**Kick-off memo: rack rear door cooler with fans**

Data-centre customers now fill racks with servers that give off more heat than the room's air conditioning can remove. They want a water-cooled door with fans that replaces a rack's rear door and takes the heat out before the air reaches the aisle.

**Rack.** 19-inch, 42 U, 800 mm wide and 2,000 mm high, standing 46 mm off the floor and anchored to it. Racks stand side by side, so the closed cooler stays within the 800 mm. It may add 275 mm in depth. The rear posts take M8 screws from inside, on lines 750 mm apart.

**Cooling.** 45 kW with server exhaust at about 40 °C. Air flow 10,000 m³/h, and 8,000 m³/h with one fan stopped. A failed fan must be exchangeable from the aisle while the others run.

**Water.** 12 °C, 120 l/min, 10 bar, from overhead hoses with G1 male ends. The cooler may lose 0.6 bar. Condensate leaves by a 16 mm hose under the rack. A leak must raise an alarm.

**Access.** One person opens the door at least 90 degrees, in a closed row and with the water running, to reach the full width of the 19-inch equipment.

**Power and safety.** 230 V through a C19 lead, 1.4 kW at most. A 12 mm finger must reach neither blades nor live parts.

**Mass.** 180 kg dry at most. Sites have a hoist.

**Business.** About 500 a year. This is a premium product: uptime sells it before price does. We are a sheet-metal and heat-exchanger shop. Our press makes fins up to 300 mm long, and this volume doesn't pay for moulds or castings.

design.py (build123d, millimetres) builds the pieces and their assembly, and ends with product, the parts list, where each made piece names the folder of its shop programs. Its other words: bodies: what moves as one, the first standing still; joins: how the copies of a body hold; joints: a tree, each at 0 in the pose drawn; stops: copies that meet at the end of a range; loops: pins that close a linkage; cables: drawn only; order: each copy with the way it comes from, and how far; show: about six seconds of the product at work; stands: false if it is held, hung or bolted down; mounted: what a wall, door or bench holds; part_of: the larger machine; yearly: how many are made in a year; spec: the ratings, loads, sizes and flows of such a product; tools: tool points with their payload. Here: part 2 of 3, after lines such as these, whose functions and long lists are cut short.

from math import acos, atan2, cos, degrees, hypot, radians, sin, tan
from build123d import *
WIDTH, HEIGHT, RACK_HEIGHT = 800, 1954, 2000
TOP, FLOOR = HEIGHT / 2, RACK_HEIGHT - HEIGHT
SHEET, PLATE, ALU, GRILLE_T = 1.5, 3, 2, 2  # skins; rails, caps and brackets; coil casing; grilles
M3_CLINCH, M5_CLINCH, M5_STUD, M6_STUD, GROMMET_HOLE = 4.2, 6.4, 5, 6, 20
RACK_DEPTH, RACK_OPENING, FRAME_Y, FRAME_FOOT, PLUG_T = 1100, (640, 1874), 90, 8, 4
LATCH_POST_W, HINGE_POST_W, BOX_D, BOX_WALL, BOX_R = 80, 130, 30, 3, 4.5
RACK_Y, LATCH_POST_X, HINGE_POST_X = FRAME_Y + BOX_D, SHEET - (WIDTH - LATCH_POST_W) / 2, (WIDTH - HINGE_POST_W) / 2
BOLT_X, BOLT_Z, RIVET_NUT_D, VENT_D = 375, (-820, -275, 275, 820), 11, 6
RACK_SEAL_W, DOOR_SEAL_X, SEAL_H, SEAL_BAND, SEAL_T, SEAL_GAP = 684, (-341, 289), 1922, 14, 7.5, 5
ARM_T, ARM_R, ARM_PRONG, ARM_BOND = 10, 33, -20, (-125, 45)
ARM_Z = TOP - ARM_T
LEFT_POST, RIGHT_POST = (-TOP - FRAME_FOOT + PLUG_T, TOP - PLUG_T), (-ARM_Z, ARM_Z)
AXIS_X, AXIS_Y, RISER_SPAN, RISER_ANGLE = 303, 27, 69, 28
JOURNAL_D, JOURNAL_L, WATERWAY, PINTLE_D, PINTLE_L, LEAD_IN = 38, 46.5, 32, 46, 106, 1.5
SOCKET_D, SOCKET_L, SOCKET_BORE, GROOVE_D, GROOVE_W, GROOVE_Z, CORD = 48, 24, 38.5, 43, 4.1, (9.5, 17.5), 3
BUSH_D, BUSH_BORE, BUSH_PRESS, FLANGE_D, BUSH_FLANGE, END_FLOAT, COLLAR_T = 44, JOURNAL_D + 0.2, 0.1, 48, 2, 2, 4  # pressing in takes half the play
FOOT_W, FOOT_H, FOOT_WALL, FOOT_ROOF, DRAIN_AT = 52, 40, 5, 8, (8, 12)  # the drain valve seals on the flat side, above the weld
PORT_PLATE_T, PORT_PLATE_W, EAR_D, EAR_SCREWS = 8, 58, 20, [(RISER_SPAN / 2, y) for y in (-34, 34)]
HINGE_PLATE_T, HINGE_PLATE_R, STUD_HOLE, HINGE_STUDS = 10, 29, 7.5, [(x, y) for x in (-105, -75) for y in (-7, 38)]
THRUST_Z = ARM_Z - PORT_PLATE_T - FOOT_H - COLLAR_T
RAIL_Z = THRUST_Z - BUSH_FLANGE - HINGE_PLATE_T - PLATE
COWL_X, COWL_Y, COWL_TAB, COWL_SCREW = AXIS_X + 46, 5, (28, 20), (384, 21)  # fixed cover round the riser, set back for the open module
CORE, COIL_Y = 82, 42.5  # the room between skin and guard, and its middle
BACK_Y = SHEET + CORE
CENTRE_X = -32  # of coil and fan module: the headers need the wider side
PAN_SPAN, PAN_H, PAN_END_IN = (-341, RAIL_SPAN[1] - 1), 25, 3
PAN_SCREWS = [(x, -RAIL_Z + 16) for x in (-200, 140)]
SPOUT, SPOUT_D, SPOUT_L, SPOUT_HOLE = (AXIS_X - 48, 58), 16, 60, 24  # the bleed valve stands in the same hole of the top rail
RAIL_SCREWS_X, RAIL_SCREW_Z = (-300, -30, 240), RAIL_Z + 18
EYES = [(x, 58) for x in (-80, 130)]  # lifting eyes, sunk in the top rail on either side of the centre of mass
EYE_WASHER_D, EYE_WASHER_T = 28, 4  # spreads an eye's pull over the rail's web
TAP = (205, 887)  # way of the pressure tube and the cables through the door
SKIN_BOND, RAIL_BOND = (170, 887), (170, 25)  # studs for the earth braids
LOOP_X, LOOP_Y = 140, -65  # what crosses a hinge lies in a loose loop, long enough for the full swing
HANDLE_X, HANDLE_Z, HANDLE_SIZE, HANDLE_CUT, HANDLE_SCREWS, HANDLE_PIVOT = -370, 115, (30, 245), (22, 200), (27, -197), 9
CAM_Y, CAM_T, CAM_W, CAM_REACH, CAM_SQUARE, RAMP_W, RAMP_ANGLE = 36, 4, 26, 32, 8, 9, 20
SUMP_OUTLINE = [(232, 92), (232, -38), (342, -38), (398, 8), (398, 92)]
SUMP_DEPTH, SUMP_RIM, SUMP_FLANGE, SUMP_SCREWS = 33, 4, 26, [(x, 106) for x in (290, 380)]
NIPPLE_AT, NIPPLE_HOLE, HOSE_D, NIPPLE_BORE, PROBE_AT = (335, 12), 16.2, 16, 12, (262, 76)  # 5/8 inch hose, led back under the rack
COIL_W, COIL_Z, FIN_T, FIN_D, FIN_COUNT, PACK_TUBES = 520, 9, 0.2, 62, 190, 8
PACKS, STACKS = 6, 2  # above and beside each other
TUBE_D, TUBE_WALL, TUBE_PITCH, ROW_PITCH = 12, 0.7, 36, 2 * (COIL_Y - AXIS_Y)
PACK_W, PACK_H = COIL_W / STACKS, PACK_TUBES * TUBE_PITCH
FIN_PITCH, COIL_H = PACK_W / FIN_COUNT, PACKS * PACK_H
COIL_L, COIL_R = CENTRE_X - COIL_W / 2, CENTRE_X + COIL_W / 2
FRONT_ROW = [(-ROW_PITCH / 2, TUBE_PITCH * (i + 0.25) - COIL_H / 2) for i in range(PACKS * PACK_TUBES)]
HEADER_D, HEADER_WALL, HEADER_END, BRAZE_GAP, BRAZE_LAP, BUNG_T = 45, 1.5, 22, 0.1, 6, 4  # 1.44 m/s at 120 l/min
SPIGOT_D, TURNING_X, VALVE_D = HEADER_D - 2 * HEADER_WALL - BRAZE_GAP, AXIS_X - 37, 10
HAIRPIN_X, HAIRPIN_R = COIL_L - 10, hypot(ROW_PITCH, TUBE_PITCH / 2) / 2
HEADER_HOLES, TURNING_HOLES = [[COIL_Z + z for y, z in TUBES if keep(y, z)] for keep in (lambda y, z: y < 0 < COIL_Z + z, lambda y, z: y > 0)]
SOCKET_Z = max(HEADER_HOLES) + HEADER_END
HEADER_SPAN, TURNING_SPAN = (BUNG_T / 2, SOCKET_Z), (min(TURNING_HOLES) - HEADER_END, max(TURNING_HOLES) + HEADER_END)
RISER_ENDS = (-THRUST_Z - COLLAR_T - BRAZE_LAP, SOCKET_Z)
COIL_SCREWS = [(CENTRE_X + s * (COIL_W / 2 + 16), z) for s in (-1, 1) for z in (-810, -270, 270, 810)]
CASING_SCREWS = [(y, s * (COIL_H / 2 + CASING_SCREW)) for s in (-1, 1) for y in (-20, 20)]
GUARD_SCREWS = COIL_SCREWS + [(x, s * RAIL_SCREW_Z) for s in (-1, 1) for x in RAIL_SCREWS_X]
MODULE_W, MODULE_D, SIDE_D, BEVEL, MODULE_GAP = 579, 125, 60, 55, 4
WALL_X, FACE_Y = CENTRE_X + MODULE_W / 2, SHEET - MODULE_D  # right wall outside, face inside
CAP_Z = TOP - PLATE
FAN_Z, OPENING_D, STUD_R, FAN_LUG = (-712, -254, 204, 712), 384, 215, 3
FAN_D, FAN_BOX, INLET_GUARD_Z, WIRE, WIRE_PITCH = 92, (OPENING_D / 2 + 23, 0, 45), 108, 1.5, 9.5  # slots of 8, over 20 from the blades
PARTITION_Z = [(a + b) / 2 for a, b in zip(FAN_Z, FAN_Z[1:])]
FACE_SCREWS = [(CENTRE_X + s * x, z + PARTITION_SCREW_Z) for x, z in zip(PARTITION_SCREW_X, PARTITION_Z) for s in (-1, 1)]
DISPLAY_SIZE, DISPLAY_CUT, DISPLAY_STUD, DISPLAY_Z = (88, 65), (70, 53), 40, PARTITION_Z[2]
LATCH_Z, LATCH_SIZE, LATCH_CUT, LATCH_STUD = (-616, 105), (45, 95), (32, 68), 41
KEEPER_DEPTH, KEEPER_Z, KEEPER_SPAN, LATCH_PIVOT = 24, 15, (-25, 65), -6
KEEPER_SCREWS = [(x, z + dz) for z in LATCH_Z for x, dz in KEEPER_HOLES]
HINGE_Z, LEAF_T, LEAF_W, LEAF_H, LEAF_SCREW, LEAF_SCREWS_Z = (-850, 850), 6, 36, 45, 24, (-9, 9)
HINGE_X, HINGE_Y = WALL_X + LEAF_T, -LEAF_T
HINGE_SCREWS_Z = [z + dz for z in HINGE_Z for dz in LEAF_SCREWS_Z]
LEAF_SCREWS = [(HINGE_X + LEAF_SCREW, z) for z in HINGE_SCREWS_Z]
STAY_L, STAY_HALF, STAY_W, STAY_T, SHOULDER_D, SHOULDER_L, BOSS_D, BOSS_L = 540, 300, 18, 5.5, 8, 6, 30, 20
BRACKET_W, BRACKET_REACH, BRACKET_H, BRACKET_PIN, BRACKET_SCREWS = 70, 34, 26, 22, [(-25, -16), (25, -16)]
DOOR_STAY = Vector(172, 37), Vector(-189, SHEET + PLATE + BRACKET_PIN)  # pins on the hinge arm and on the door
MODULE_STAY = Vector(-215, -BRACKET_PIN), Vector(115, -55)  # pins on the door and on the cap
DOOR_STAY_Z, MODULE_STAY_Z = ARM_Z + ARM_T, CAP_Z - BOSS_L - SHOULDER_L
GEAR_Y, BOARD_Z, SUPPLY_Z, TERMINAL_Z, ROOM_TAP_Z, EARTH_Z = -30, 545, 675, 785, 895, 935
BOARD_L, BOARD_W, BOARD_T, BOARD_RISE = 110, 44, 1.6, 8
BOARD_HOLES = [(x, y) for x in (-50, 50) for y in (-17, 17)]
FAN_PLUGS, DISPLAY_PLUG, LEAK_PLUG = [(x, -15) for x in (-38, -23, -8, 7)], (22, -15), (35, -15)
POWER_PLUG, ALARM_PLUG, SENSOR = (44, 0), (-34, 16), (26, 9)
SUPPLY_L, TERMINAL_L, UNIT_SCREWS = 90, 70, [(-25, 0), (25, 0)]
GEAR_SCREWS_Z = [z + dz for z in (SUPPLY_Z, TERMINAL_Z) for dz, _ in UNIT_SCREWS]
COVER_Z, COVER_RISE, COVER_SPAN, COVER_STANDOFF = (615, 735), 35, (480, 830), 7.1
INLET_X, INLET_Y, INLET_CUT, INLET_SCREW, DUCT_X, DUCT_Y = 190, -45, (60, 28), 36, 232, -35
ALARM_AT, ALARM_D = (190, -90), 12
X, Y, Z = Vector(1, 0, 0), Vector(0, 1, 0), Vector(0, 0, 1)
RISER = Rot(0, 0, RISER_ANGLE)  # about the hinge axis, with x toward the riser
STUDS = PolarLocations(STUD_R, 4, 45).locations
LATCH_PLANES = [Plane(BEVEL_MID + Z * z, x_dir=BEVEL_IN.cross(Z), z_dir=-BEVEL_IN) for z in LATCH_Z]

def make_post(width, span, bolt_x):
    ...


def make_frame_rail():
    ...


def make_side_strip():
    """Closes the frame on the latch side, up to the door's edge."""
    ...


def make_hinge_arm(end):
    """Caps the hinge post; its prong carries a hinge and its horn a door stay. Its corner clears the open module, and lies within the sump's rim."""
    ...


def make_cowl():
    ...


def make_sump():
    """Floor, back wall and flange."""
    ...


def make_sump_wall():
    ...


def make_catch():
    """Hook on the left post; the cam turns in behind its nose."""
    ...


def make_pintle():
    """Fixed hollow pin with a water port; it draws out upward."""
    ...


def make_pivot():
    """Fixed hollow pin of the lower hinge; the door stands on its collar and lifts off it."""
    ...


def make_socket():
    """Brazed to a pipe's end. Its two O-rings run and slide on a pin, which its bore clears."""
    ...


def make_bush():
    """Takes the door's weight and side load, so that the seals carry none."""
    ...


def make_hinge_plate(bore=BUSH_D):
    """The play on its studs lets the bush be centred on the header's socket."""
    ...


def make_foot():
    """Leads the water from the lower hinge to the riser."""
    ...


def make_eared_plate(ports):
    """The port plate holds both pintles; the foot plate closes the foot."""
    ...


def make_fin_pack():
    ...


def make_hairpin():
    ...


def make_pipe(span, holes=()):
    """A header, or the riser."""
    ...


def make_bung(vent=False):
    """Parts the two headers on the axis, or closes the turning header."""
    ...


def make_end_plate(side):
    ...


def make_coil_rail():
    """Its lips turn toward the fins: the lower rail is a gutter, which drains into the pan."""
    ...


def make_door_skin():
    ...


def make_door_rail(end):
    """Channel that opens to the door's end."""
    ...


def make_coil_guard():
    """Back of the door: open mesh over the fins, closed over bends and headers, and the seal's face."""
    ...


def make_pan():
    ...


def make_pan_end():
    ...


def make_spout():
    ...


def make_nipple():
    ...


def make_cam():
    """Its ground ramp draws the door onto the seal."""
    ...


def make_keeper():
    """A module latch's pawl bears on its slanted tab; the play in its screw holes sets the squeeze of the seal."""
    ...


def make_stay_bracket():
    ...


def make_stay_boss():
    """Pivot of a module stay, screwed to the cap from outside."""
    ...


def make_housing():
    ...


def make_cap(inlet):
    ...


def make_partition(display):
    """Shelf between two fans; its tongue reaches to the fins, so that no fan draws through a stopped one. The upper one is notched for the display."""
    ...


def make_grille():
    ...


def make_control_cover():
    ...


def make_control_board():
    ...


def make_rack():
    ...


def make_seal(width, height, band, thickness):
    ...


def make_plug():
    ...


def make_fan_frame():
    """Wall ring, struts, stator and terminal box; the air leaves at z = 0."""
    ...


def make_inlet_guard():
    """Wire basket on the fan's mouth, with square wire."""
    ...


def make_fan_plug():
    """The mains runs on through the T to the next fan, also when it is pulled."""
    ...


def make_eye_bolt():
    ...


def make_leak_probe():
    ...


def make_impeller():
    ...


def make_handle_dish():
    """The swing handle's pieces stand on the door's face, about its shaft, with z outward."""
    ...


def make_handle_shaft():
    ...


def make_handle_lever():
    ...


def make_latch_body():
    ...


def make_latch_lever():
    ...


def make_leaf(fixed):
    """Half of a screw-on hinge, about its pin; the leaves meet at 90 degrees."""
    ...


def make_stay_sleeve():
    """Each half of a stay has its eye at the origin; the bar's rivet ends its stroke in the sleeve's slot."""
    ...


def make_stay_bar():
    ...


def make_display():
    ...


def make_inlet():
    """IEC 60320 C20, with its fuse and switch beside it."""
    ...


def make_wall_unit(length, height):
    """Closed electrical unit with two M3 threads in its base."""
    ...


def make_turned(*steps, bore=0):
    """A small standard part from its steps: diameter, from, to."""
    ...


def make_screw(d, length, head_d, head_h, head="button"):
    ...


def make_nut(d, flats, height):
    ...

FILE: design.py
def make_o_ring():
    with BuildPart() as ring:
        Torus((GROOVE_D - CORD) / 2, CORD / 2)
    return ring.part

# ---------------------------------------------------------------- assembly
def at(x=0, y=0, z=0, axis=Z):
    """Place at a height above the door's middle, with the piece's z along the axis."""
    return Plane((x, y, z + FLOOR + TOP), x_dir=Z if abs(axis.X) > 0.5 else X, z_dir=axis).location


def at_ends(point, z, x_dir=None, y_dir=None, out=1):
    """Places at the bottom and at the top, with the piece's z toward the door's end, or away from it."""
    return [Plane(point + Z * (s * z + FLOOR + TOP), x_dir=x_dir or y_dir.cross(Z * s), z_dir=Z * s * out).location for s in (-1, 1)]


def full_swing(axis, fixed, moving):
    """The angle at which a stay between two pins is drawn right out."""
    a, b = fixed - axis, moving - axis
    return round(degrees(acos((a.dot(a) + b.dot(b) - STAY_L ** 2) / (2 * a.length * b.length))) - a.get_angle(b), 2)


ENDS = (Location(), Rot(180, 0, 0))  # what the upper hinge has, the lower has turned over
HINGE_ENDS = [at(AXIS_X, AXIS_Y) * end for end in ENDS]
PIPING = HINGE_ENDS[0] * RISER
RISER_AT = PIPING * Pos(RISER_SPAN)
SOCKETS = [place * Pos(0, 0, SOCKET_Z) for place in (*HINGE_ENDS, RISER_AT)]
PINTLES = [place * Pos(0, 0, THRUST_Z + END_FLOAT - JOURNAL_L) for place in (HINGE_ENDS[0], RISER_AT)]
FOOT = PIPING * Pos(0, 0, PORT_PLATE_T - ARM_Z)
BUNGS = [at(TURNING_X, COIL_Y + ROW_PITCH / 2, z + s * BUNG_T / 2) for z, s in zip(TURNING_SPAN, (-1, 1))]
PLATE_STUDS = [place for x, y in HINGE_STUDS for place in at_ends(Vector(AXIS_X + x, AXIS_Y + y), RAIL_Z, X)]
COWL_SCREWS = at_ends(Vector(COWL_SCREW), TOP, X)
SUMP = at(z=-TOP - SUMP_DEPTH)
FANS = [at(CENTRE_X, FACE_Y, z, Y) for z in FAN_Z]
LATCHES = [at() * plane.location for plane in LATCH_PLANES]
HANDLE = at(HANDLE_X, 0, HANDLE_Z, -Y)
INSIDE_X = WALL_X - SHEET
BOARD = at(WALL_X - BOARD_RISE, GEAR_Y, BOARD_Z, -X)
EARTHS = [at(WALL_X, GEAR_Y, EARTH_Z, -X), at(SKIN_BOND[0], SHEET, SKIN_BOND[1], -Y), at(*RAIL_BOND, RAIL_Z),
          at(AXIS_X + ARM_BOND[0], AXIS_Y + ARM_BOND[1], ARM_Z)]
EARTH_SEATS = [stud * Pos(0, 0, t) for stud, t in zip(EARTHS, (SHEET, SHEET, PLATE, ARM_T))]
STAYS = ((DOOR_STAY, DOOR_STAY_Z), (MODULE_STAY, MODULE_STAY_Z))
SLEEVES, BARS = [[place for pins, z in STAYS for place in at_ends(pins[i], z + SHOULDER_L / 2, pins[1] - pins[0])] for i in (0, 1)]
BRACKETS = at_ends(DOOR_STAY[1] - Y * BRACKET_PIN, DOOR_STAY_Z, y_dir=Y) + at_ends(MODULE_STAY[0] + Y * BRACKET_PIN, MODULE_STAY_Z, y_dir=-Y)
BRACKET_HEADS = [at(pin.X + x, y, s * (top + z), -Y) for pin, y, top in ((DOOR_STAY[1], 0, DOOR_STAY_Z), (MODULE_STAY[0], -PLATE, MODULE_STAY_Z))
                 for s in (-1, 1) for x, z in BRACKET_SCREWS]
STAY_PINS = [bracket * Pos(0, BRACKET_PIN) for bracket in BRACKETS] + at_ends(DOOR_STAY[0], DOOR_STAY_Z, X) + at_ends(MODULE_STAY[1], CAP_Z - BOSS_L, X, out=-1)
SWING, MODULE_SWING = full_swing(Vector(AXIS_X, AXIS_Y), *DOOR_STAY), full_swing(Vector(HINGE_X, HINGE_Y), *MODULE_STAY)

if __name__ == "__main__":
    m3_screw, m3_long, m4_screw = make_screw(3, 6, 5.6, 2.4), make_screw(3, 8, 5.6, 2.4), make_screw(4, 6, 7.6, 2.2)
    m5_screw, m6_screw, m5_stud = make_screw(5, 10, 9.5, 2.75), make_screw(6, 12, 10.5, 3.3), make_turned((5, 0, 16))
    m5_clinch = make_turned((M5_CLINCH, -0.9, 0), (8.7, 0, 2), bore=5)
    grommet = make_turned((26, -2, 0), (GROMMET_HOLE, 0, SHEET), (21.5, SHEET, SHEET + 2), bore=14)
    valve, m8_screw = make_turned((VALVE_D, -7, 0), (14, 0, 8), (9, 8, 20)), make_screw(8, 20, 13, 8, "cap")
    bolts = [at(s * BOLT_X, RACK_Y, z, Y) for s in (-1, 1) for z in BOLT_Z]

    def each(piece, places):
        return [place * piece for place in places]

    assembly = Compound(children=[
        at(0, RACK_Y) * make_rack(),  # Rack-1
        at(LATCH_POST_X, FRAME_Y + BOX_D / 2) * make_post(LATCH_POST_W, LEFT_POST, -BOLT_X - LATCH_POST_X),  # Latch post-1
        at(HINGE_POST_X, FRAME_Y + BOX_D / 2) * make_post(HINGE_POST_W, RIGHT_POST, BOLT_X - HINGE_POST_X),  # Hinge post-1
        *each(make_frame_rail(), [at(0, FRAME_Y + BOX_D / 2) * end * Pos(0, 0, BOX_D / 2 - ARM_Z) * Rot(0, 90, 0) for end in ENDS]),  # Frame rail
        at(-WIDTH / 2, RACK_Y) * make_side_strip(),  # Side strip-1
        at(AXIS_X, AXIS_Y, -TOP) * make_hinge_arm(-1),  # Lower arm-1
        at(AXIS_X, AXIS_Y, ARM_Z) * make_hinge_arm(1),  # Upper arm-1
        at(HANDLE_X, 0, HANDLE_Z) * make_catch(),  # Catch-1
        *each(make_plug(), [at(LATCH_POST_X, FRAME_Y + BOX_D / 2, z, way) for z, way in zip(LEFT_POST, (-Z, Z))]),  # Post plug
        *each(make_turned((RIVET_NUT_D, -17, 0), (15, 0, 1), bore=8), bolts),  # Rivet nut
        *each(make_screw(8, 25, 13, 8, "cap"), [bolt * Pos(0, 0, 10) for bolt in bolts]),  # Rack screw
        at(0, RACK_Y, 0, Y) * make_seal(RACK_SEAL_W, SEAL_H, SEAL_BAND, SEAL_T),  # Rack seal-1
        at(sum(DOOR_SEAL_X) / 2, FRAME_Y, 0, -Y) * make_seal(DOOR_SEAL_X[1] - DOOR_SEAL_X[0], SEAL_H, SEAL_BAND, SEAL_T),  # Door seal-1

        at() * make_cowl(),  # Cowl-1
        *each(m5_clinch, [screw * Pos(0, 0, -ARM_T - SHEET) * Rot(180, 0, 0) for screw in COWL_SCREWS]),  # Cowl nut
        *each(make_screw(5, 16, 9.5, 2.75), COWL_SCREWS),  # Cowl screw
        SUMP * make_sump(),  # Sump-1
        SUMP * make_sump_wall(),  # Sump wall-1
        SUMP * Plane((NIPPLE_AT[0], SUMP_OUTLINE[0][1] + SHEET, NIPPLE_AT[1]), z_dir=-Y).location * make_nipple(),  # Nipple-1
        SUMP * Pos(*PROBE_AT, SHEET) * make_leak_probe(),  # Leak probe-1
        *each(m5_screw, [at(x, y, -TOP - SHEET, -Z) for x, y in SUMP_SCREWS]),  # Sump screw
        PIPING * Pos(0, 0, TOP) * make_eared_plate(True),  # Port plate-1
        *each(make_pintle(), PINTLES),  # Pintle
        *each(m8_screw, [PIPING * Pos(x, y, TOP + PORT_PLATE_T) for x, y in EAR_SCREWS]),  # Port screw
        PIPING * Pos(0, 0, -ARM_Z) * make_eared_plate(False),  # Foot plate-1
        *each(m8_screw, [PIPING * Pos(x, y, -TOP) * Rot(180, 0, 0) for x, y in EAR_SCREWS]),  # Foot screw
        FOOT * make_foot(),  # Foot-1
        FOOT * Plane((DRAIN_AT[0], -FOOT_W / 2, DRAIN_AT[1]), z_dir=-Y).location * valve,  # Drain valve-1
        HINGE_ENDS[1] * Pos(0, 0, THRUST_Z + END_FLOAT - JOURNAL_L) * make_pivot(),  # Pivot-1
        RISER_AT * make_pipe(RISER_ENDS),  # Riser-1
        *each(make_socket(), SOCKETS),  # Socket
        *each(make_o_ring(), [socket * Pos(0, 0, z) for socket in SOCKETS for z in GROOVE_Z]),  # O-ring
        *each(make_hinge_plate(), [at(AXIS_X, AXIS_Y, z) for z in (RAIL_Z + PLATE, -RAIL_Z - PLATE - HINGE_PLATE_T)]),  # Hinge plate
        *each(make_bush(), [end * Pos(0, 0, THRUST_Z - BUSH_FLANGE) for end in HINGE_ENDS]),  # Bush
        *each(make_turned((M6_STUD, 0, 25)), PLATE_STUDS),  # Plate stud
        *each(make_nut(6, 10, 7), [stud * Pos(0, 0, PLATE + HINGE_PLATE_T) for stud in PLATE_STUDS]),  # Plate nut
        *each(make_pipe(HEADER_SPAN, HEADER_HOLES), HINGE_ENDS),  # Header
        at(TURNING_X, COIL_Y + ROW_PITCH / 2) * make_pipe(TURNING_SPAN, TURNING_HOLES),  # Turning header-1
        *each(make_bung(), [HINGE_ENDS[0], BUNGS[0]]),  # Bung
        BUNGS[1] * make_bung(True),  # Vent bung-1
        BUNGS[1] * Pos(SPOUT[0] - TURNING_X, 0, BUNG_T / 2 + BRAZE_LAP) * valve,  # Bleed valve-1
        *each(make_fin_pack(), [at(COIL_L + j * PACK_W, COIL_Y, COIL_Z + PACK_H * (i + 0.5) - COIL_H / 2) * Plane.YZ.location for i in range(PACKS) for j in range(STACKS)]),  # Fin pack
        *each(make_hairpin(), [at(HAIRPIN_X, COIL_Y + y, COIL_Z + z) * Rot(degrees(atan2(TUBE_PITCH / 2, ROW_PITCH)), 0, 0) for y, z in FRONT_ROW]),  # Hairpin
        at(COIL_L, COIL_Y, COIL_Z) * make_end_plate(-1),  # Left end plate-1
        at(COIL_R, COIL_Y, COIL_Z) * make_end_plate(1),  # Right end plate-1
        *each(make_coil_rail(), [at(CENTRE_X, COIL_Y, COIL_Z + s * COIL_H / 2, Z * s) for s in (-1, 1)]),  # Coil rail
        *each(make_screw(4.2, 9.5, 8, 3.1), [at(CENTRE_X + s * (COIL_W / 2 + ALU), COIL_Y + y, COIL_Z + z, X * s) for s in (-1, 1) for y, z in CASING_SCREWS]),  # Casing screw
        *each(m5_clinch, [at(x, COIL_Y + s * (CORE / 2 - ALU), z, -Y * s) for x, z in COIL_SCREWS for s in (-1, 1)]),  # Coil nut
        *each(m5_clinch, [at(x, SHEET + ALU, z, Y) for x, z in KEEPER_SCREWS]),  # Keeper nut
        at() * make_door_skin(),  # Door skin-1
        at(z=-RAIL_Z) * make_door_rail(-1),  # Bottom rail-1
        at(z=RAIL_Z) * make_door_rail(1),  # Top rail-1
        *each(m5_clinch, [at(x, BACK_Y - PLATE, s * RAIL_SCREW_Z, -Y) for s in (-1, 1) for x in RAIL_SCREWS_X]),  # Rail nut
        *each(make_eye_bolt(), [at(x, y, RAIL_Z + PLATE) for x, y in EYES]),  # Lifting eye
        *each(make_turned((EYE_WASHER_D, 0, EYE_WASHER_T), bore=10.5), [at(x, y, RAIL_Z, -Z) for x, y in EYES]),  # Eye washer
        *each(make_nut(10, 16, 8.4), [at(x, y, RAIL_Z - EYE_WASHER_T, -Z) for x, y in EYES]),  # Eye nut
        *each(make_keeper(), [at(z=z) for z in LATCH_Z]),  # Keeper
        *each(m5_screw, [at(x, -PLATE, z, -Y) for x, z in KEEPER_SCREWS]),  # Keeper screw
        *each(make_stay_bracket(), BRACKETS),  # Stay bracket
        *each(m5_clinch, [screw * Pos(0, 0, -2 * PLATE - SHEET) * Rot(180, 0, 0) for screw in BRACKET_HEADS]),  # Bracket nut
        *each(m5_screw, BRACKET_HEADS),  # Bracket screw
        *each(make_stay_sleeve(), SLEEVES),  # Stay sleeve
        *each(make_stay_bar(), BARS),  # Stay bar
        *each(make_turned((6, -11, 0), (SHOULDER_D, 0, SHOULDER_L), (13, SHOULDER_L, SHOULDER_L + 5.5)), STAY_PINS),  # Stay screw
        *each(make_nut(6, 10, 7), [pin * Pos(0, 0, -PLATE) * Rot(180, 0, 0) for pin in STAY_PINS[:4]]),  # Stay nut
        at(z=-RAIL_Z) * make_pan(),  # Pan-1
        *each(make_pan_end(), [at(x + s * PAN_END_IN, COIL_Y, SHEET - RAIL_Z) for x, s in zip(PAN_SPAN, (1, -1))]),  # Pan end
        at(*SPOUT, SHEET - RAIL_Z) * make_spout(),  # Spout-1
        *each(m5_clinch, [at(x, 2 * SHEET, z, Y) for x, z in PAN_SCREWS]),  # Pan nut
        *each(m5_screw, [at(x, 0, z, -Y) for x, z in COIL_SCREWS + PAN_SCREWS]),  # Coil screw
        at(0, BACK_Y) * make_coil_guard(),  # Coil guard-1
        *each(m5_screw, [at(x, BACK_Y + SHEET, z, Y) for x, z in GUARD_SCREWS]),  # Guard screw
        *each(grommet, [at(TAP[0], 0, TAP[1], Y), at(TAP[0], BACK_Y + SHEET, TAP[1], -Y)]),  # Door grommet
        HANDLE * make_handle_dish(),  # Handle dish-1
        HANDLE * make_handle_shaft(),  # Handle shaft-1
        HANDLE * make_handle_lever(),  # Handle lever-1
        *each(m4_screw, [at(HANDLE_X, SHEET, HANDLE_Z + z, Y) for z in HANDLE_SCREWS]),  # Handle screw
        HANDLE * Pos(0, 0, -CAM_Y - CAM_T) * make_cam(),  # Cam-1
        at(HANDLE_X, CAM_Y + CAM_T, HANDLE_Z, Y) * make_turned((12, 0, 1.6), bore=6.4),  # Cam washer-1
        at(HANDLE_X, CAM_Y + CAM_T + 1.6, HANDLE_Z, Y) * m6_screw,  # Cam screw-1
        at(CENTRE_X, 0, 0, -Y) * make_seal(MODULE_W + 2 * SHEET, HEIGHT, 8, 1.5 * MODULE_GAP),  # Module seal-1
        *each(make_leaf(True), [at(HINGE_X, HINGE_Y, z) for z in HINGE_Z]),  # Door leaf
        *each(m5_clinch, [at(x, SHEET, z, Y) for x, z in LEAF_SCREWS]),  # Door leaf nut
        *each(make_screw(5, 12, 11.2, 3.1, "sunk"), [at(x, HINGE_Y, z, -Y) for x, z in LEAF_SCREWS]),  # Door leaf screw
        *each(make_leaf(False), [at(HINGE_X, HINGE_Y, z) for z in HINGE_Z]),  # Module leaf
        *each(m5_clinch, [at(INSIDE_X, HINGE_Y - LEAF_SCREW, z, -X) for z in HINGE_SCREWS_Z]),  # Module leaf nut
        *each(make_screw(5, 12, 11.2, 3.1, "sunk"), [at(HINGE_X, HINGE_Y - LEAF_SCREW, z, X) for z in HINGE_SCREWS_Z]),  # Module leaf screw
        at() * make_housing(),  # Housing-1
        at(z=-TOP) * make_cap(False),  # Bottom cap-1
        at(z=CAP_Z) * make_cap(True),  # Top cap-1
        *each(make_stay_boss(), at_ends(MODULE_STAY[1], CAP_Z - BOSS_L, X)),  # Stay boss
        *each(make_screw(6, 10, 10.5, 3.3), at_ends(MODULE_STAY[1], TOP, X)),  # Boss screw
        at(WALL_X, GEAR_Y, ROOM_TAP_Z, -X) * grommet,  # Room grommet-1
        *each(make_partition(False), [at(z=z) for z in PARTITION_Z[:2]]),  # Partition
        at(z=PARTITION_Z[2]) * make_partition(True),  # Display partition-1
        *each(m5_clinch, [at(x, FACE_Y + SHEET, z, Y) for x, z in FACE_SCREWS]),  # Partition nut
        *each(m5_screw, [at(x, -MODULE_D, z, -Y) for x, z in FACE_SCREWS]),  # Face screw
        *each(grommet, [at(DUCT_X, DUCT_Y, z + SHEET, -Z) for z in PARTITION_Z]),  # Partition grommet
        *each(m5_stud, [fan * stud * Pos(0, 0, -SHEET) for fan in FANS for stud in STUDS]),  # Fan stud
        *each(make_grille(), FANS),  # Grille
        *each(make_fan_frame(), [fan * Pos(0, 0, GRILLE_T) for fan in FANS]),  # Fan
        *each(make_impeller(), [fan * Pos(0, 0, GRILLE_T) for fan in FANS]),  # Impeller
        *each(make_inlet_guard(), [fan * Pos(0, 0, GRILLE_T) for fan in FANS]),  # Inlet guard
        *each(make_fan_plug(), [fan * Pos(0, 0, GRILLE_T) * Pos(FAN_BOX) * Rot(0, 90, 0) for fan in FANS]),  # Fan plug
        *each(make_nut(5, 8, 6.2), [fan * stud * Pos(0, 0, GRILLE_T + FAN_LUG) for fan in FANS for stud in STUDS]),  # Fan nut
        *each(make_latch_body(), LATCHES),  # Latch body
        *each(make_latch_lever(), LATCHES),  # Latch lever
        *each(make_nut(4, 7, 5), [latch * Pos(0, s * LATCH_STUD, -SHEET) * Rot(180, 0, 0) for latch in LATCHES for s in (-1, 1)]),  # Latch nut
        at(CENTRE_X, -MODULE_D, DISPLAY_Z, -Y) * make_display(),  # Display-1
        *each(make_nut(3, 5.5, 4), [at(CENTRE_X + s * DISPLAY_STUD, FACE_Y, DISPLAY_Z, Y) for s in (-1, 1)]),  # Display nut
        BOARD * make_control_board(),  # Control board-1
        *each(make_turned((M3_CLINCH, 0, BOARD_RISE), bore=3), [BOARD * Pos(x, y, -BOARD_RISE) for x, y in BOARD_HOLES]),  # Board standoff
        *each(m3_screw, [BOARD * Pos(x, y, BOARD_T) for x, y in BOARD_HOLES]),  # Board screw
        at(INSIDE_X, GEAR_Y, SUPPLY_Z, -X) * make_wall_unit(SUPPLY_L, 28),  # Power supply-1
        at(INSIDE_X, GEAR_Y, TERMINAL_Z, -X) * make_wall_unit(TERMINAL_L, 25),  # Terminal block-1
        *each(m3_screw, [at(WALL_X, GEAR_Y, z, X) for z in GEAR_SCREWS_Z]),  # Unit screw
        *each(make_turned((COVER_STANDOFF, 0, COVER_RISE), bore=4), [at(WALL_X, GEAR_Y, z, -X) for z in COVER_Z]),  # Cover standoff
        at(WALL_X - COVER_RISE, GEAR_Y) * make_control_cover(),  # Control cover-1
        *each(m4_screw, [at(WALL_X - COVER_RISE - SHEET, GEAR_Y, z, -X) for z in COVER_Z]),  # Cover screw
        *each(m5_stud, EARTHS),  # Earth stud
        *each(make_turned((10, 0, 0.6), bore=5.3), EARTH_SEATS),  # Earth washer
        *each(make_nut(5, 8, 4.7), [seat * Pos(0, 0, 0.6) for seat in EARTH_SEATS] + [EARTH_SEATS[0] * Pos(0, 0, 0.6 + 4.7)]),  # Earth nut
        at(*ALARM_AT, TOP) * make_turned((ALARM_D, -14, 0), (17, 0, 3), (ALARM_D, 3, 13)),  # Alarm socket-1

        at(*ALARM_AT, CAP_Z, -Z) * make_nut(ALARM_D, 18, 6),  # Alarm nut-1
        at(INLET_X, INLET_Y, TOP) * make_inlet(),  # Mains inlet-1
        *each(make_turned((M3_CLINCH, -0.9, 0), (6.3, 0, 1.5), bore=3), [at(INLET_X + s * INLET_SCREW, INLET_Y, CAP_Z, -Z) for s in (-1, 1)]),  # Inlet nut
        *each(m3_long, [at(INLET_X + s * INLET_SCREW, INLET_Y, TOP + 2.5) for s in (-1, 1)]),  # Inlet screw
    ])


# ---------------------------------------------------------------- product
def made(name, material, finish):
    return {name: {"folder": name.lower().replace(" ", "_"), "material": material, "finish": finish}}


def bought(what, *names, **more):
    return {name: {"bought": what, **more} for name in names}


def copies(name, count, first=1):
    return [f"{name}-{i}" for i in range(first, first + count)]


def join(kind, pieces, *onto):
    """Shares the pieces evenly, in order, among what they are joined to."""
    return [[piece, onto[i * len(onto) // len(pieces)], kind] for i, piece in enumerate(pieces)]


def put(pieces, way=None, travel=30):
    step = {"put": [pieces] if isinstance(pieces, str) else pieces}
    return step if way is None else {**step, "from": list(way), "travel": travel}


def group(name, *steps):
    return {"group": name, "steps": list(steps)}


def hinge(name, on, place, axis, **more):
    return {"name": name, "type": "hinge", "on": on, "moves": name, "at": list(place.position), "axis": list(axis), **more}


def via(x, y, z, way, body="module"):
    return [body, list(at(x, y, z).position), list(way.normalized())]


def plug(x, y, way=-X):
    return via(WALL_X - BOARD_RISE - BOARD_T, GEAR_Y + y, BOARD_Z + x, way)


def cable(d, colour, *through):
    return {"d": d, "finish": f"{colour} plastic", "through": list(through)}


def studs(d, pitch, start, end, *places):
    return [{"male": True, "d": d, "pitch": pitch, "from": [x, y, start], "to": [x, y, end]} for x, y in places]


def tapped(d, pitch, start, end, *places):
    return [{**thread, "male": False} for thread in studs(d, pitch, start, end, *places)]


GREY, BLACK, EARTH_GREEN, STEEL, TUBE_STEEL = "#625f61 paint", "#222222 paint", "#7fb800", "steel DC01", "mild steel S235"
SWING_HANDLE, LEVER_LATCH = "lockable swing handle 245 x 30", "flush lever compression latch 95 x 45 with sprung trigger"
FAN = "EC axial fan 400 x 92 230 V 290 W 2750 CFM 250 Pa with inlet guard, PWM input, 10 V output and tacho"
SCREW_ON_HINGE, STAINLESS, BRIGHT = "screw-on hinge 45 x 72", "stainless steel 304", "stainless steel"
HAIRPINS, FIN_PACKS, COIL_NUTS = copies("Hairpin", len(FRONT_ROW)), copies("Fin pack", PACKS * STACKS), copies("Coil nut", 16)
HANDLE_FREE, LATCHES_FREE = {"handle lift": 30, "handle turn": 90}, {"latch 1": 50, "latch 2": 50}
STAY_BODIES = [("frame", "door")] * 2 + [("door", "module")] * 2
FAN_PLUG_X, FAN_PLUG_Y, UNIT_X, EARTH_X = CENTRE_X + FAN_BOX[0] + 18, FACE_Y + GRILLE_T + FAN_BOX[2], INSIDE_X - 14, INSIDE_X - 7
SUPPLY_PORT, RETURN_PORT = [list((pintle * Pos(0, 0, JOURNAL_L + PINTLE_L - 5)).position) for pintle in PINTLES]

product = {
    "name": "Rack rear door cooler with fans",
    "yearly": 500,
    "pieces": {
        **made("Latch post", TUBE_STEEL, GREY), **made("Hinge post", TUBE_STEEL, GREY), **made("Frame rail", TUBE_STEEL, GREY),
        **made("Lower arm", "structural steel S355", GREY), **made("Upper arm", "structural steel S355", GREY),
        **made("Side strip", STEEL, GREY), **made("Cowl", STEEL, GREY), **made("Catch", TUBE_STEEL, GREY), **made("Cam", TUBE_STEEL, "zinc steel"),
        **made("Pintle", STAINLESS, BRIGHT), **made("Pivot", STAINLESS, BRIGHT), **made("Socket", STAINLESS, BRIGHT),
        **made("Port plate", STAINLESS, BRIGHT), **made("Foot plate", STAINLESS, BRIGHT), **made("Foot", STAINLESS, BRIGHT),
        **made("Bung", STAINLESS, BRIGHT), **made("Vent bung", STAINLESS, BRIGHT),
        **made("Hinge plate", STAINLESS, BRIGHT), **made("Bush", "acetal (POM)", "white plastic"),
        **made("Header", "copper", "copper"), **made("Turning header", "copper", "copper"), **made("Riser", "copper", "copper"),
        **made("Hairpin", "copper", "copper"),
        **made("Fin pack", "aluminium 3003-H14", "aluminium"),
        **made("Left end plate", "aluminium 5052-H32", "aluminium"), **made("Right end plate", "aluminium 5052-H32", "aluminium"),
        **made("Coil rail", "aluminium 5052-H32", "aluminium"),
        **made("Door skin", STEEL, GREY), **made("Bottom rail", STEEL, GREY), **made("Top rail", STEEL, GREY),
        **made("Keeper", STEEL, GREY), **made("Coil guard", STEEL, GREY), **made("Stay bracket", STEEL, GREY), **made("Stay boss", TUBE_STEEL, "zinc steel"),
        **made("Pan", STAINLESS, BRIGHT), **made("Pan end", STAINLESS, BRIGHT), **made("Spout", STAINLESS, BRIGHT),
        **made("Sump", STAINLESS, BRIGHT), **made("Sump wall", STAINLESS, BRIGHT), **made("Nipple", STAINLESS, BRIGHT),
        **made("Housing", STEEL, BLACK), **made("Bottom cap", STEEL, BLACK), **made("Top cap", STEEL, BLACK),
        **made("Partition", STEEL, BLACK), **made("Display partition", STEEL, BLACK), **made("Control cover", STEEL, BLACK),
        **made("Grille", "structural steel S355", "#484848 paint"), **made("Control board", "FR4", "green plastic"),
        **bought("19-inch server rack 800 x 1100, 42 U", "Rack", prop=True, finish="#c9c5c6 paint", material="steel", grams=125000),
        **bought("self-adhesive semi-closed EPDM foam strip 14 x 7.5, 5 kPa, joined to a frame", "Rack seal", "Door seal", material="foam", finish="black rubber"),
        **bought("self-adhesive semi-closed EPDM foam strip 8 x 6, 5 kPa, joined to a frame", "Module seal", material="foam", finish="black rubber"),
        **bought("ribbed tube plug 80 x 30", "Post plug", material="LDPE", finish="#4a4849 plastic"),
        **bought("knurled rivet nut M8", "Rivet nut", material="steel", finish="zinc steel", threads=tapped(8, 1.25, 1, -17, (0, 0))),
        **bought("membrane grommet 20", "Door grommet", "Partition grommet", "Room grommet", material="rubber EPDM", finish="black rubber"),
        **bought("telescopic door stay 320 to 540, 2 kN, hydraulically damped over the last 25", "Stay sleeve", "Stay bar", material="steel", finish="zinc steel"),
        **bought("lifting eye bolt DIN 580 M10, 230 kg", "Lifting eye", material="steel", finish="zinc steel", threads=studs(10, 1.5, 0, -17, (0, 0))),
        **bought("hardened washer DIN 6340 10.5 x 28 x 4", "Eye washer", material="steel", finish="blackened steel"),
        **bought("shoulder screw ISO 7379 8 x 6, M6", "Stay screw", material="steel", finish="blackened steel", threads=studs(6, 1, 0, -11, (0, 0))),
        **bought("serrated lock washer DIN 6798 A 5.3", "Earth washer", material="steel", finish="zinc steel"),
        **bought("bleed and drain valve M10 x 1 with sealing ring and hose tail, 16 bar", "Bleed valve", "Drain valve", material=STAINLESS, finish=BRIGHT,
                 threads=studs(VALVE_D, 1, 0, -7, (0, 0))),
        **bought("ORING 37x3", "O-ring", material="rubber EPDM"),
        **bought("self-adhesive two-pole water leak probe", "Leak probe", material="ABS", finish="white plastic"),
        **bought(SWING_HANDLE, "Handle dish", material="zinc", finish="#6a6567 paint", grams=200, threads=tapped(4, 0.7, 0, 6.5, *[(0, z) for z in HANDLE_SCREWS])),
        **bought(SWING_HANDLE, "Handle shaft", material="steel", finish="zinc steel", threads=tapped(6, 1, 0.2 - CAM_Y - CAM_T, 14 - CAM_Y - CAM_T, (0, 0))),
        **bought(SWING_HANDLE, "Handle lever", material="zinc", finish="#7a7577 paint"),
        **bought(LEVER_LATCH, "Latch body", material="zinc", finish="#161616 paint", grams=90, threads=studs(4, 0.7, 0, -7, (0, -LATCH_STUD), (0, LATCH_STUD))),
        **bought(LEVER_LATCH, "Latch lever", material="zinc", finish="#161616 paint", grams=50),
        **bought(SCREW_ON_HINGE, "Door leaf", "Module leaf", material="zinc", finish=BLACK),
        **bought(FAN, "Fan", material="steel", finish="blackened steel", grams=2800,
                 threads=[{"male": False, "d": 16, "pitch": 1, "from": list(FAN_BOX), "to": list(Vector(FAN_BOX) - X * 10)}]),
        **bought(FAN, "Inlet guard", material="steel", finish="blackened steel"),
        **bought("screw-locked T-connector for mains and signals, finger-safe, 250 V 16 A through, 2 A slow fuse in the branch", "Fan plug",
                 material="PA6 V0", finish="black plastic", threads=studs(16, 1, 0, -8, (0, 0))),
        **bought(FAN, "Impeller", material="PA6-GF30", finish="black plastic", grams=1500),
        **bought("STUD M5x16", "Fan stud", finish=BLACK),
        **bought("3.5 inch colour touch display 5 V 1 W", "Display", finish="#585858 plastic", grams=110, threads=studs(3, 0.5, 0, -6, (-DISPLAY_STUD, 0), (DISPLAY_STUD, 0))),
        **bought("enclosed power supply 230 V to 5 V 15 W", "Power supply", finish="black plastic", grams=120, threads=tapped(3, 0.5, 0, 6, *UNIT_SCREWS)),
        **bought("finger-safe terminal block L N PE 250 V 16 A", "Terminal block", material="PA6 V0", finish="grey plastic", grams=80, threads=tapped(3, 0.5, 0, 6, *UNIT_SCREWS)),
        **bought("IEC C20 inlet 250 V 16 A for a locking plug, with switch and 12 A slow fuse", "Mains inlet", material="PA6 V0", finish="black plastic", grams=60),
        **bought("M12 panel socket, 30 V, for the alarm contact", "Alarm socket", material="brass", finish="chrome", threads=studs(ALARM_D, 1, 0, -14, (0, 0))),
        **bought("CLINCH M5", "Coil nut", "Rail nut", "Pan nut", "Door leaf nut", "Module leaf nut", "Partition nut", "Keeper nut", "Bracket nut", "Cowl nut"),
        # screws of the cam, the hinges, the stays and the module carry a locking patch
        **bought("ISO7380 M5x10", "Coil screw", "Guard screw", "Keeper screw", "Bracket screw"), **bought("ISO7380 M5x10", "Face screw", finish="#505050 paint"),
        **bought("ISO7380 M5x10", "Sump screw", finish=BRIGHT), **bought("ISO7380 M5x16", "Cowl screw", finish=BRIGHT),
        **bought("ISO4762 M8x20", "Port screw", "Foot screw", finish=BRIGHT), **bought("ISO4762 M8x25", "Rack screw"),
        **bought("ISO10642 M5x12", "Door leaf screw", "Module leaf screw"), **bought("ISO7380 M6x12", "Cam screw"), **bought("ISO7380 M6x10", "Boss screw"),
        **bought("ISO7380 M4x6", "Handle screw", "Cover screw"), **bought("ISO7045 M3x6", "Board screw", "Unit screw"), **bought("ISO7045 M3x8", "Inlet screw"),
        **bought("TAPPING 4.2x9.5", "Casing screw"), **bought("ISO7089 M6", "Cam washer"), **bought("STUD M5x16", "Earth stud"), **bought("STUD M6x25", "Plate stud"),
        **bought("ISO4032 M5", "Earth nut"), **bought("ISO7040 M6", "Stay nut", "Plate nut"), **bought("ISO7040 M5", "Fan nut"), **bought("ISO4032 M10", "Eye nut"),
        **bought("ISO10511 M4", "Latch nut"), **bought("ISO10511 M3", "Display nut"), **bought("ISO4035 M12x1", "Alarm nut"),
        **bought("CLINCH M3", "Inlet nut"), **bought("STANDOFF M3x8", "Board standoff"), **bought("STANDOFF M4x35", "Cover standoff"),
    },
    "bodies": {
        "frame": ["Rack-1"],
        "door": ["Door skin-1", "Bottom rail-1", "Top rail-1", "Left end plate-1", "Right end plate-1", "Coil guard-1", "Pan-1", "Spout-1",
                 "Turning header-1", "Vent bung-1", "Bleed valve-1", "Handle dish-1", "Module seal-1",
                 *copies("Earth stud", 2, 2), *copies("Earth washer", 2, 2), *copies("Earth nut", 2, 2), *HAIRPINS, *FIN_PACKS, *COIL_NUTS,
                 *[c for name, n in (("Socket", 2), ("O-ring", 4), ("Hinge plate", 2), ("Bush", 2), ("Plate stud", 8), ("Plate nut", 8), ("Header", 2), ("Bung", 2),
                                     ("Coil rail", 2), ("Casing screw", 8), ("Rail nut", 6), ("Keeper", 2), ("Pan end", 2), ("Pan nut", 2),
                                     ("Coil screw", 10), ("Guard screw", 14), ("Door grommet", 2), ("Handle screw", 2), ("Door leaf", 2),
                                     ("Door leaf nut", 4), ("Door leaf screw", 4), ("Keeper nut", 4), ("Keeper screw", 4), ("Stay bracket", 4),
                                     ("Bracket nut", 8), ("Bracket screw", 8), ("Stay screw", 4), ("Stay nut", 4), ("Lifting eye", 2), ("Eye washer", 2), ("Eye nut", 2))
                   for c in copies(name, n)]],
        "handle turn": ["Handle shaft-1", "Cam-1", "Cam washer-1", "Cam screw-1"],
        "handle lift": ["Handle lever-1"],
        "module": ["Housing-1", "Bottom cap-1", "Top cap-1", "Display partition-1", "Display-1", "Control board-1", "Power supply-1",
                   "Terminal block-1", "Control cover-1", "Earth stud-1", "Earth washer-1", "Earth nut-1", "Earth nut-5", "Mains inlet-1",
                   "Alarm socket-1", "Alarm nut-1", "Room grommet-1", *copies("Stay screw", 2, 7),
                   *[c for name, n in (("Module leaf", 2), ("Module leaf nut", 4), ("Module leaf screw", 4), ("Partition", 2), ("Partition nut", 6),
                                       ("Face screw", 6), ("Partition grommet", 3), ("Fan stud", 16), ("Grille", 4), ("Fan", 4), ("Fan nut", 16),
                                       ("Latch body", 2), ("Latch nut", 4), ("Display nut", 2), ("Board standoff", 4), ("Board screw", 4),
                                       ("Unit screw", 4), ("Cover standoff", 2), ("Cover screw", 2), ("Inlet nut", 2), ("Inlet screw", 2),
                                       ("Inlet guard", 4), ("Fan plug", 4), ("Stay boss", 2), ("Boss screw", 2))
                     for c in copies(name, n)]],
        **{f"latch {i}": [f"Latch lever-{i}"] for i in (1, 2)},
        **{f"fan {i}": [f"Impeller-{i}"] for i in (1, 2, 3, 4)},
        **{f"stay {half} {i}": [f"Stay {half}-{i}"] for half in ("sleeve", "bar") for i in (1, 2, 3, 4)},
    },
    "joins": [
        # MIG welds on the frame; spot welds on the door; TIG on the housing and on stainless steel
        *[[rail, post, "weld"] for rail in copies("Frame rail", 2) for post in ("Latch post-1", "Hinge post-1")],
        *join("weld", ["Lower arm-1", "Upper arm-1"], "Hinge post-1"), *join("weld", ["Lower arm-1", "Upper arm-1"], *copies("Frame rail", 2)),
        *join("weld", ["Catch-1", "Side strip-1"], "Latch post-1"), *join("weld", ["Bottom rail-1", "Top rail-1"], "Door skin-1"),
        *join("weld", ["Spout-1", *copies("Pan end", 2)], "Pan-1"), *join("weld", ["Sump wall-1", "Nipple-1"], "Sump-1"),
        *join("weld", copies("Pintle", 2), "Port plate-1"), *join("weld", ["Pivot-1", "Foot plate-1"], "Foot-1"),
        *join("weld", ["Bottom cap-1", "Top cap-1"], "Housing-1"),
        # the tubes are laced in loose and then expanded into the fins' collars
        *[pair for j in range(STACKS) for pair in join("crimp", HAIRPINS, *FIN_PACKS[j::STACKS])],
        # the copper is brazed by torch
        *join("solder", HAIRPINS, "Header-2", "Header-1"), *join("solder", [*HAIRPINS, "Bung-2", "Vent bung-1"], "Turning header-1"),
        *join("solder", copies("Header", 2), "Bung-1"), *join("solder", copies("Socket", 3), *copies("Header", 2), "Riser-1"), ["Riser-1", "Foot-1", "solder"],
        *join("press", copies("Bush", 2), *copies("Hinge plate", 2)), *join("press", copies("Cowl nut", 2), "Cowl-1"),
        *join("press", copies("Plate stud", 8)[::2], "Bottom rail-1"), *join("press", copies("Plate stud", 8)[1::2], "Top rail-1"),
        *join("crimp", copies("Rivet nut", 8), "Latch post-1", "Hinge post-1"), *join("press", copies("Post plug", 2), "Latch post-1"),
        *join("press", COIL_NUTS, "Left end plate-1", "Right end plate-1"), *join("press", copies("Rail nut", 6), "Bottom rail-1", "Top rail-1"),
        *join("press", copies("Pan nut", 2), "Pan-1"), *join("press", copies("Door leaf nut", 4), "Door skin-1"),
        *join("press", copies("Partition nut", 6), *copies("Partition", 2), "Display partition-1"), *join("press", copies("Inlet nut", 2), "Top cap-1"),
        *join("press", [*copies("Fan stud", 16), *copies("Module leaf nut", 4), *copies("Board standoff", 4), *copies("Cover standoff", 2), "Earth stud-1"], "Housing-1"),
        *join("press", copies("Earth stud", 3, 2), "Door skin-1", "Top rail-1", "Upper arm-1"),
        *join("press", copies("Keeper nut", 4), "Left end plate-1"), *join("press", copies("Bracket nut", 8), *copies("Stay bracket", 2), "Bottom rail-1", "Top rail-1"),
        *[[seal, member, "glue"] for seal in ("Rack seal-1", "Door seal-1") for member in ("Latch post-1", "Hinge post-1", *copies("Frame rail", 2))],
        ["Module seal-1", "Door skin-1", "glue"], ["Leak probe-1", "Sump-1", "glue"],
    ],
    "joints": [
        hinge("door", "frame", HINGE_ENDS[0], Z, range=[0, SWING], after=HANDLE_FREE),
        hinge("handle turn", "door", HANDLE, Y, range=[0, 90], after={"handle lift": 30}, holds_by=["Handle lever-1", "Handle dish-1"]),
        hinge("handle lift", "handle turn", HANDLE * Pos(0, 0, HANDLE_PIVOT), -X, range=[0, 30], holds_by="hand"),  # its lock barrel keeps it in the dish
        hinge("module", "door", at(HINGE_X, HINGE_Y), Z, range=[0, MODULE_SWING], after={"door": 0, **LATCHES_FREE}),  # it opens at any angle of the door
        *[hinge(f"latch {i}", "module", latch * Pos(0, KEEPER_Z, LATCH_PIVOT), -LATCH_PLANES[0].x_dir, range=[0, 50],
                holds_by=[f"Latch lever-{i}", f"Latch body-{i}"]) for i, latch in enumerate(LATCHES, 1)],
        *[hinge(f"fan {i}", "module", fan, Y) for i, fan in enumerate(FANS, 1)],
        *[hinge(f"stay sleeve {i}", on, sleeve, Z) for i, (sleeve, (on, _)) in enumerate(zip(SLEEVES, STAY_BODIES), 1)],
        *[{**hinge(f"stay bar {i}", f"stay sleeve {i}", bar, shut.normalized(), range=[0, round(STAY_L - shut.length, 2)]), "type": "slide"}
          for i, (sleeve, bar) in enumerate(zip(SLEEVES, BARS), 1) for shut in [bar.position - sleeve.position]],
    ],
    "loops": [{"between": [f"stay bar {i}", body], "at": list(bar.position), "axis": list(Z)} for i, (bar, (_, body)) in enumerate(zip(BARS, STAY_BODIES), 1)],
    "stops": [{"joint": "door", "at": SWING, "between": ["Stay bar-1", "Stay sleeve-1"]},
              {"joint": "module", "at": MODULE_SWING, "between": ["Stay bar-3", "Stay sleeve-3"]}],
    "cables": [
        # ring lugs, insulating boots and the ties that hold the cables to the housing are left out
        # live and neutral from the fused inlet to the terminals; the earth core goes to its stud first
        *[cable(3, colour, via(INLET_X + dx, INLET_Y, TOP - 28, -Z), via(UNIT_X - 20, GEAR_Y + dy, HINGE_Z[1] + 20, -Z), via(UNIT_X, GEAR_Y + dy, TERMINAL_Z + TERMINAL_L / 2, -Z))
          for colour, dx, dy in (("brown", -16, -14), ("blue", 5, -7))],
        cable(3, EARTH_GREEN, via(INLET_X + 18, INLET_Y, TOP - 28, -Z), via(EARTH_X - 15, GEAR_Y, EARTH_Z - 12, X), via(EARTH_X, GEAR_Y, EARTH_Z - 2, Z)),
        cable(3, EARTH_GREEN, via(EARTH_X, GEAR_Y + 2, EARTH_Z - 2, -Z), via(UNIT_X, GEAR_Y + 4, TERMINAL_Z + TERMINAL_L / 2, -Z)),
        *[cable(2.5, colour, via(UNIT_X, GEAR_Y + dy, TERMINAL_Z - TERMINAL_L / 2, -Z), via(UNIT_X, GEAR_Y + dy, SUPPLY_Z + SUPPLY_L / 2, -Z))
          for colour, dy in (("brown", -14), ("blue", -9))],
        *[cable(2, colour, via(UNIT_X - 8, GEAR_Y + dy, SUPPLY_Z - SUPPLY_L / 2, -Z), plug(POWER_PLUG[0], dy / 6, X))
          for colour, dy in (("red", -8), ("black", 8))],
        # three-core mains, from plug to plug: each fan has its own fuse, and comes off while the others run
        cable(7, "black", via(UNIT_X, GEAR_Y - 20, TERMINAL_Z, -Y), via(215, FAN_PLUG_Y, TERMINAL_Z - 15, -Z), via(FAN_PLUG_X, FAN_PLUG_Y, FAN_Z[3] + 22, -Z)),
        *[cable(7, "black", via(FAN_PLUG_X, FAN_PLUG_Y, above - 22, -Z), via(FAN_PLUG_X, FAN_PLUG_Y, z + 110, -Z), via(DUCT_X - 3, DUCT_Y - 32, z + 45, -Z),
                via(DUCT_X - 3, DUCT_Y - 1, z, -Z), via(FAN_PLUG_X, FAN_PLUG_Y, below + 22, -Z)) for below, z, above in zip(FAN_Z, PARTITION_Z, FAN_Z[1:])],
        # speed signal, 10 V and tacho, one lead to each fan
        *[cable(3, "grey", plug(*FAN_PLUGS[i]), *[via(DUCT_X + 3, DUCT_Y + 3.2 * (i - 1), z, -Z) for z in PARTITION_Z[i:][::-1]],
                via(FAN_PLUG_X + 22, FAN_PLUG_Y + 5, FAN_Z[i] + 25, -Z), via(FAN_PLUG_X + 8, FAN_PLUG_Y, FAN_Z[i], -X)) for i in range(3)],
        cable(3, "grey", plug(*FAN_PLUGS[3]), via(232, FAN_PLUG_Y + 8, BOARD_Z + 40, Z), via(FAN_PLUG_X + 8, FAN_PLUG_Y, FAN_Z[3], -X)),
        cable(4, "grey", plug(*DISPLAY_PLUG), via(228, FAN_PLUG_Y + 5, BOARD_Z, -Z), via(150, FAN_PLUG_Y, DISPLAY_Z + 15, -X), via(CENTRE_X, 18 - MODULE_D, DISPLAY_Z + 15, -Y)),
        # alarm contact to its socket; leak probe's lead down the coil's end plate and round the lower hinge to the sump
        cable(3, "grey", plug(*ALARM_PLUG), via(232, GEAR_Y, BOARD_Z - 25, -Y), via(230, GEAR_Y - 40, BOARD_Z + 10, Z), via(226, GEAR_Y - 39, BOARD_Z + 60, Z), via(226, GEAR_Y - 39, COVER_SPAN[1], Z), via(*ALARM_AT, TOP - 14, Z)),
        cable(3, "white", plug(*LEAK_PLUG), via(234, GEAR_Y - 39, BOARD_Z + 70, Z), via(234, GEAR_Y - 39, COVER_SPAN[1], Z), via(LOOP_X + 20, LOOP_Y, TAP[1] - 22, Y),
              via(TAP[0], 0, TAP[1] - 4, Y, "door"), via(COIL_R, 15, RAIL_Z - 4, X, "door"), *[via(COIL_R + 10, 15, z, -Z, "door") for z in (880, -850)],
              via(TURNING_X, 52, -SOCKET_Z, X + Y, "door"), *[via(AXIS_X + 2, AXIS_Y + 38, z, -Z, "door") for z in (10 - RAIL_Z, -THRUST_Z - 5)],
              via(AXIS_X - 28, AXIS_Y + 40, -ARM_Z, -Z, "frame"), via(*PROBE_AT, 12 + SHEET - TOP - SUMP_DEPTH, -Z, "frame")),

        # tubes from the pressure sensor to the room, and to the rack's side of the coil
        cable(4, "clear", plug(SENSOR[0] + 3, SENSOR[1]), via(235, GEAR_Y - 33, BOARD_Z + 60, Z), via(235, GEAR_Y - 33, COVER_SPAN[1], Z),
              via(WALL_X, GEAR_Y, ROOM_TAP_Z, X)),
        cable(4, "clear", plug(*SENSOR), via(230, GEAR_Y - 36, BOARD_Z + 60, Z), via(230, GEAR_Y - 36, COVER_SPAN[1], Z),
              via(LOOP_X + 20, LOOP_Y, TAP[1] - 15, Y), via(TAP[0], 0, TAP[1] + 3, Y, "door"), via(TAP[0], FRAME_Y, TAP[1], Y, "door")),
        # earth braids across both hinges, and to the coil
        cable(3, EARTH_GREEN, via(SKIN_BOND[0], -8, SKIN_BOND[1], X, "door"), via(TAP[0] - 4, 0, TAP[1], Y, "door"),
              via(COIL_R - 7, COIL_Y + CASING_SCREWS[2][0], COIL_Z + CASING_SCREWS[2][1], X, "door")),
        cable(4, EARTH_GREEN, via(EARTH_X, GEAR_Y - 2, EARTH_Z, -X), via(LOOP_X, GEAR_Y - 5, EARTH_Z - 20, -Z), via(SKIN_BOND[0], -7, SKIN_BOND[1], Y, "door")),
        cable(4, EARTH_GREEN, via(*RAIL_BOND, RAIL_Z + 10, Z, "door"), via(LOOP_X, RAIL_BOND[1], RAIL_Z + 40, Z, "door"), via(AXIS_X - 38, AXIS_Y + 8, RAIL_Z + 40, X, "door"),
              via(AXIS_X - 45, AXIS_Y + 35, TOP, Z, "frame"), via(AXIS_X + ARM_BOND[0] + 3, AXIS_Y + ARM_BOND[1], TOP + 2, -X, "frame")),
    ],
    "order": [
        group("frame", put("Hinge post-1"), put(copies("Frame rail", 2), -X), put("Latch post-1", -X),
              put("Lower arm-1", -Z), put("Upper arm-1", Z), put("Catch-1", -Y), put("Side strip-1", -X), put(copies("Rivet nut", 8), Y),
              put("Post plug-1", -Z), put("Post plug-2", Z), put("Earth stud-4", -Z, 20), put("Earth washer-4", Z), put("Earth nut-4", Z),
              put("Rack seal-1", Y), put("Door seal-1", -Y, 120)),
        group("ports", put("Port plate-1"), put(copies("Pintle", 2), Z, 120)),
        group("riser", put("Foot-1"), put("Pivot-1", Z), put("Foot plate-1", -Z), put("Riser-1", Z), put("Socket-3", Z),
              put("O-ring-5", Z), put("O-ring-6", Z), put("Drain valve-1", (-Y).rotate(Axis.Z, RISER_ANGLE))),
        group("sump", put("Sump-1"), put("Sump wall-1", Z, 40), put("Nipple-1", Y), put("Leak probe-1", Z, 40)),
        group("cowl", put("Cowl-1"), put("Cowl nut-1", Z), put("Cowl nut-2", -Z)),
        *[group(f"hinge plate {i}", put(f"Hinge plate-{i}"), put(f"Bush-{i}", way)) for i, way in ((1, Z), (2, -Z))],
        group("left plate", put("Left end plate-1"), put(COIL_NUTS[0:8:2], Y, 4), put(COIL_NUTS[1:8:2], -Y, 4), put(copies("Keeper nut", 4), Y, 4)),
        group("right plate", put("Right end plate-1"), put(COIL_NUTS[8::2], Y, 4), put(COIL_NUTS[9::2], -Y, 4)),
        group("headers", put("Bung-1"), put("Header-1", Z), put("Header-2", -Z), put("Socket-1", Z), put("Socket-2", -Z)),
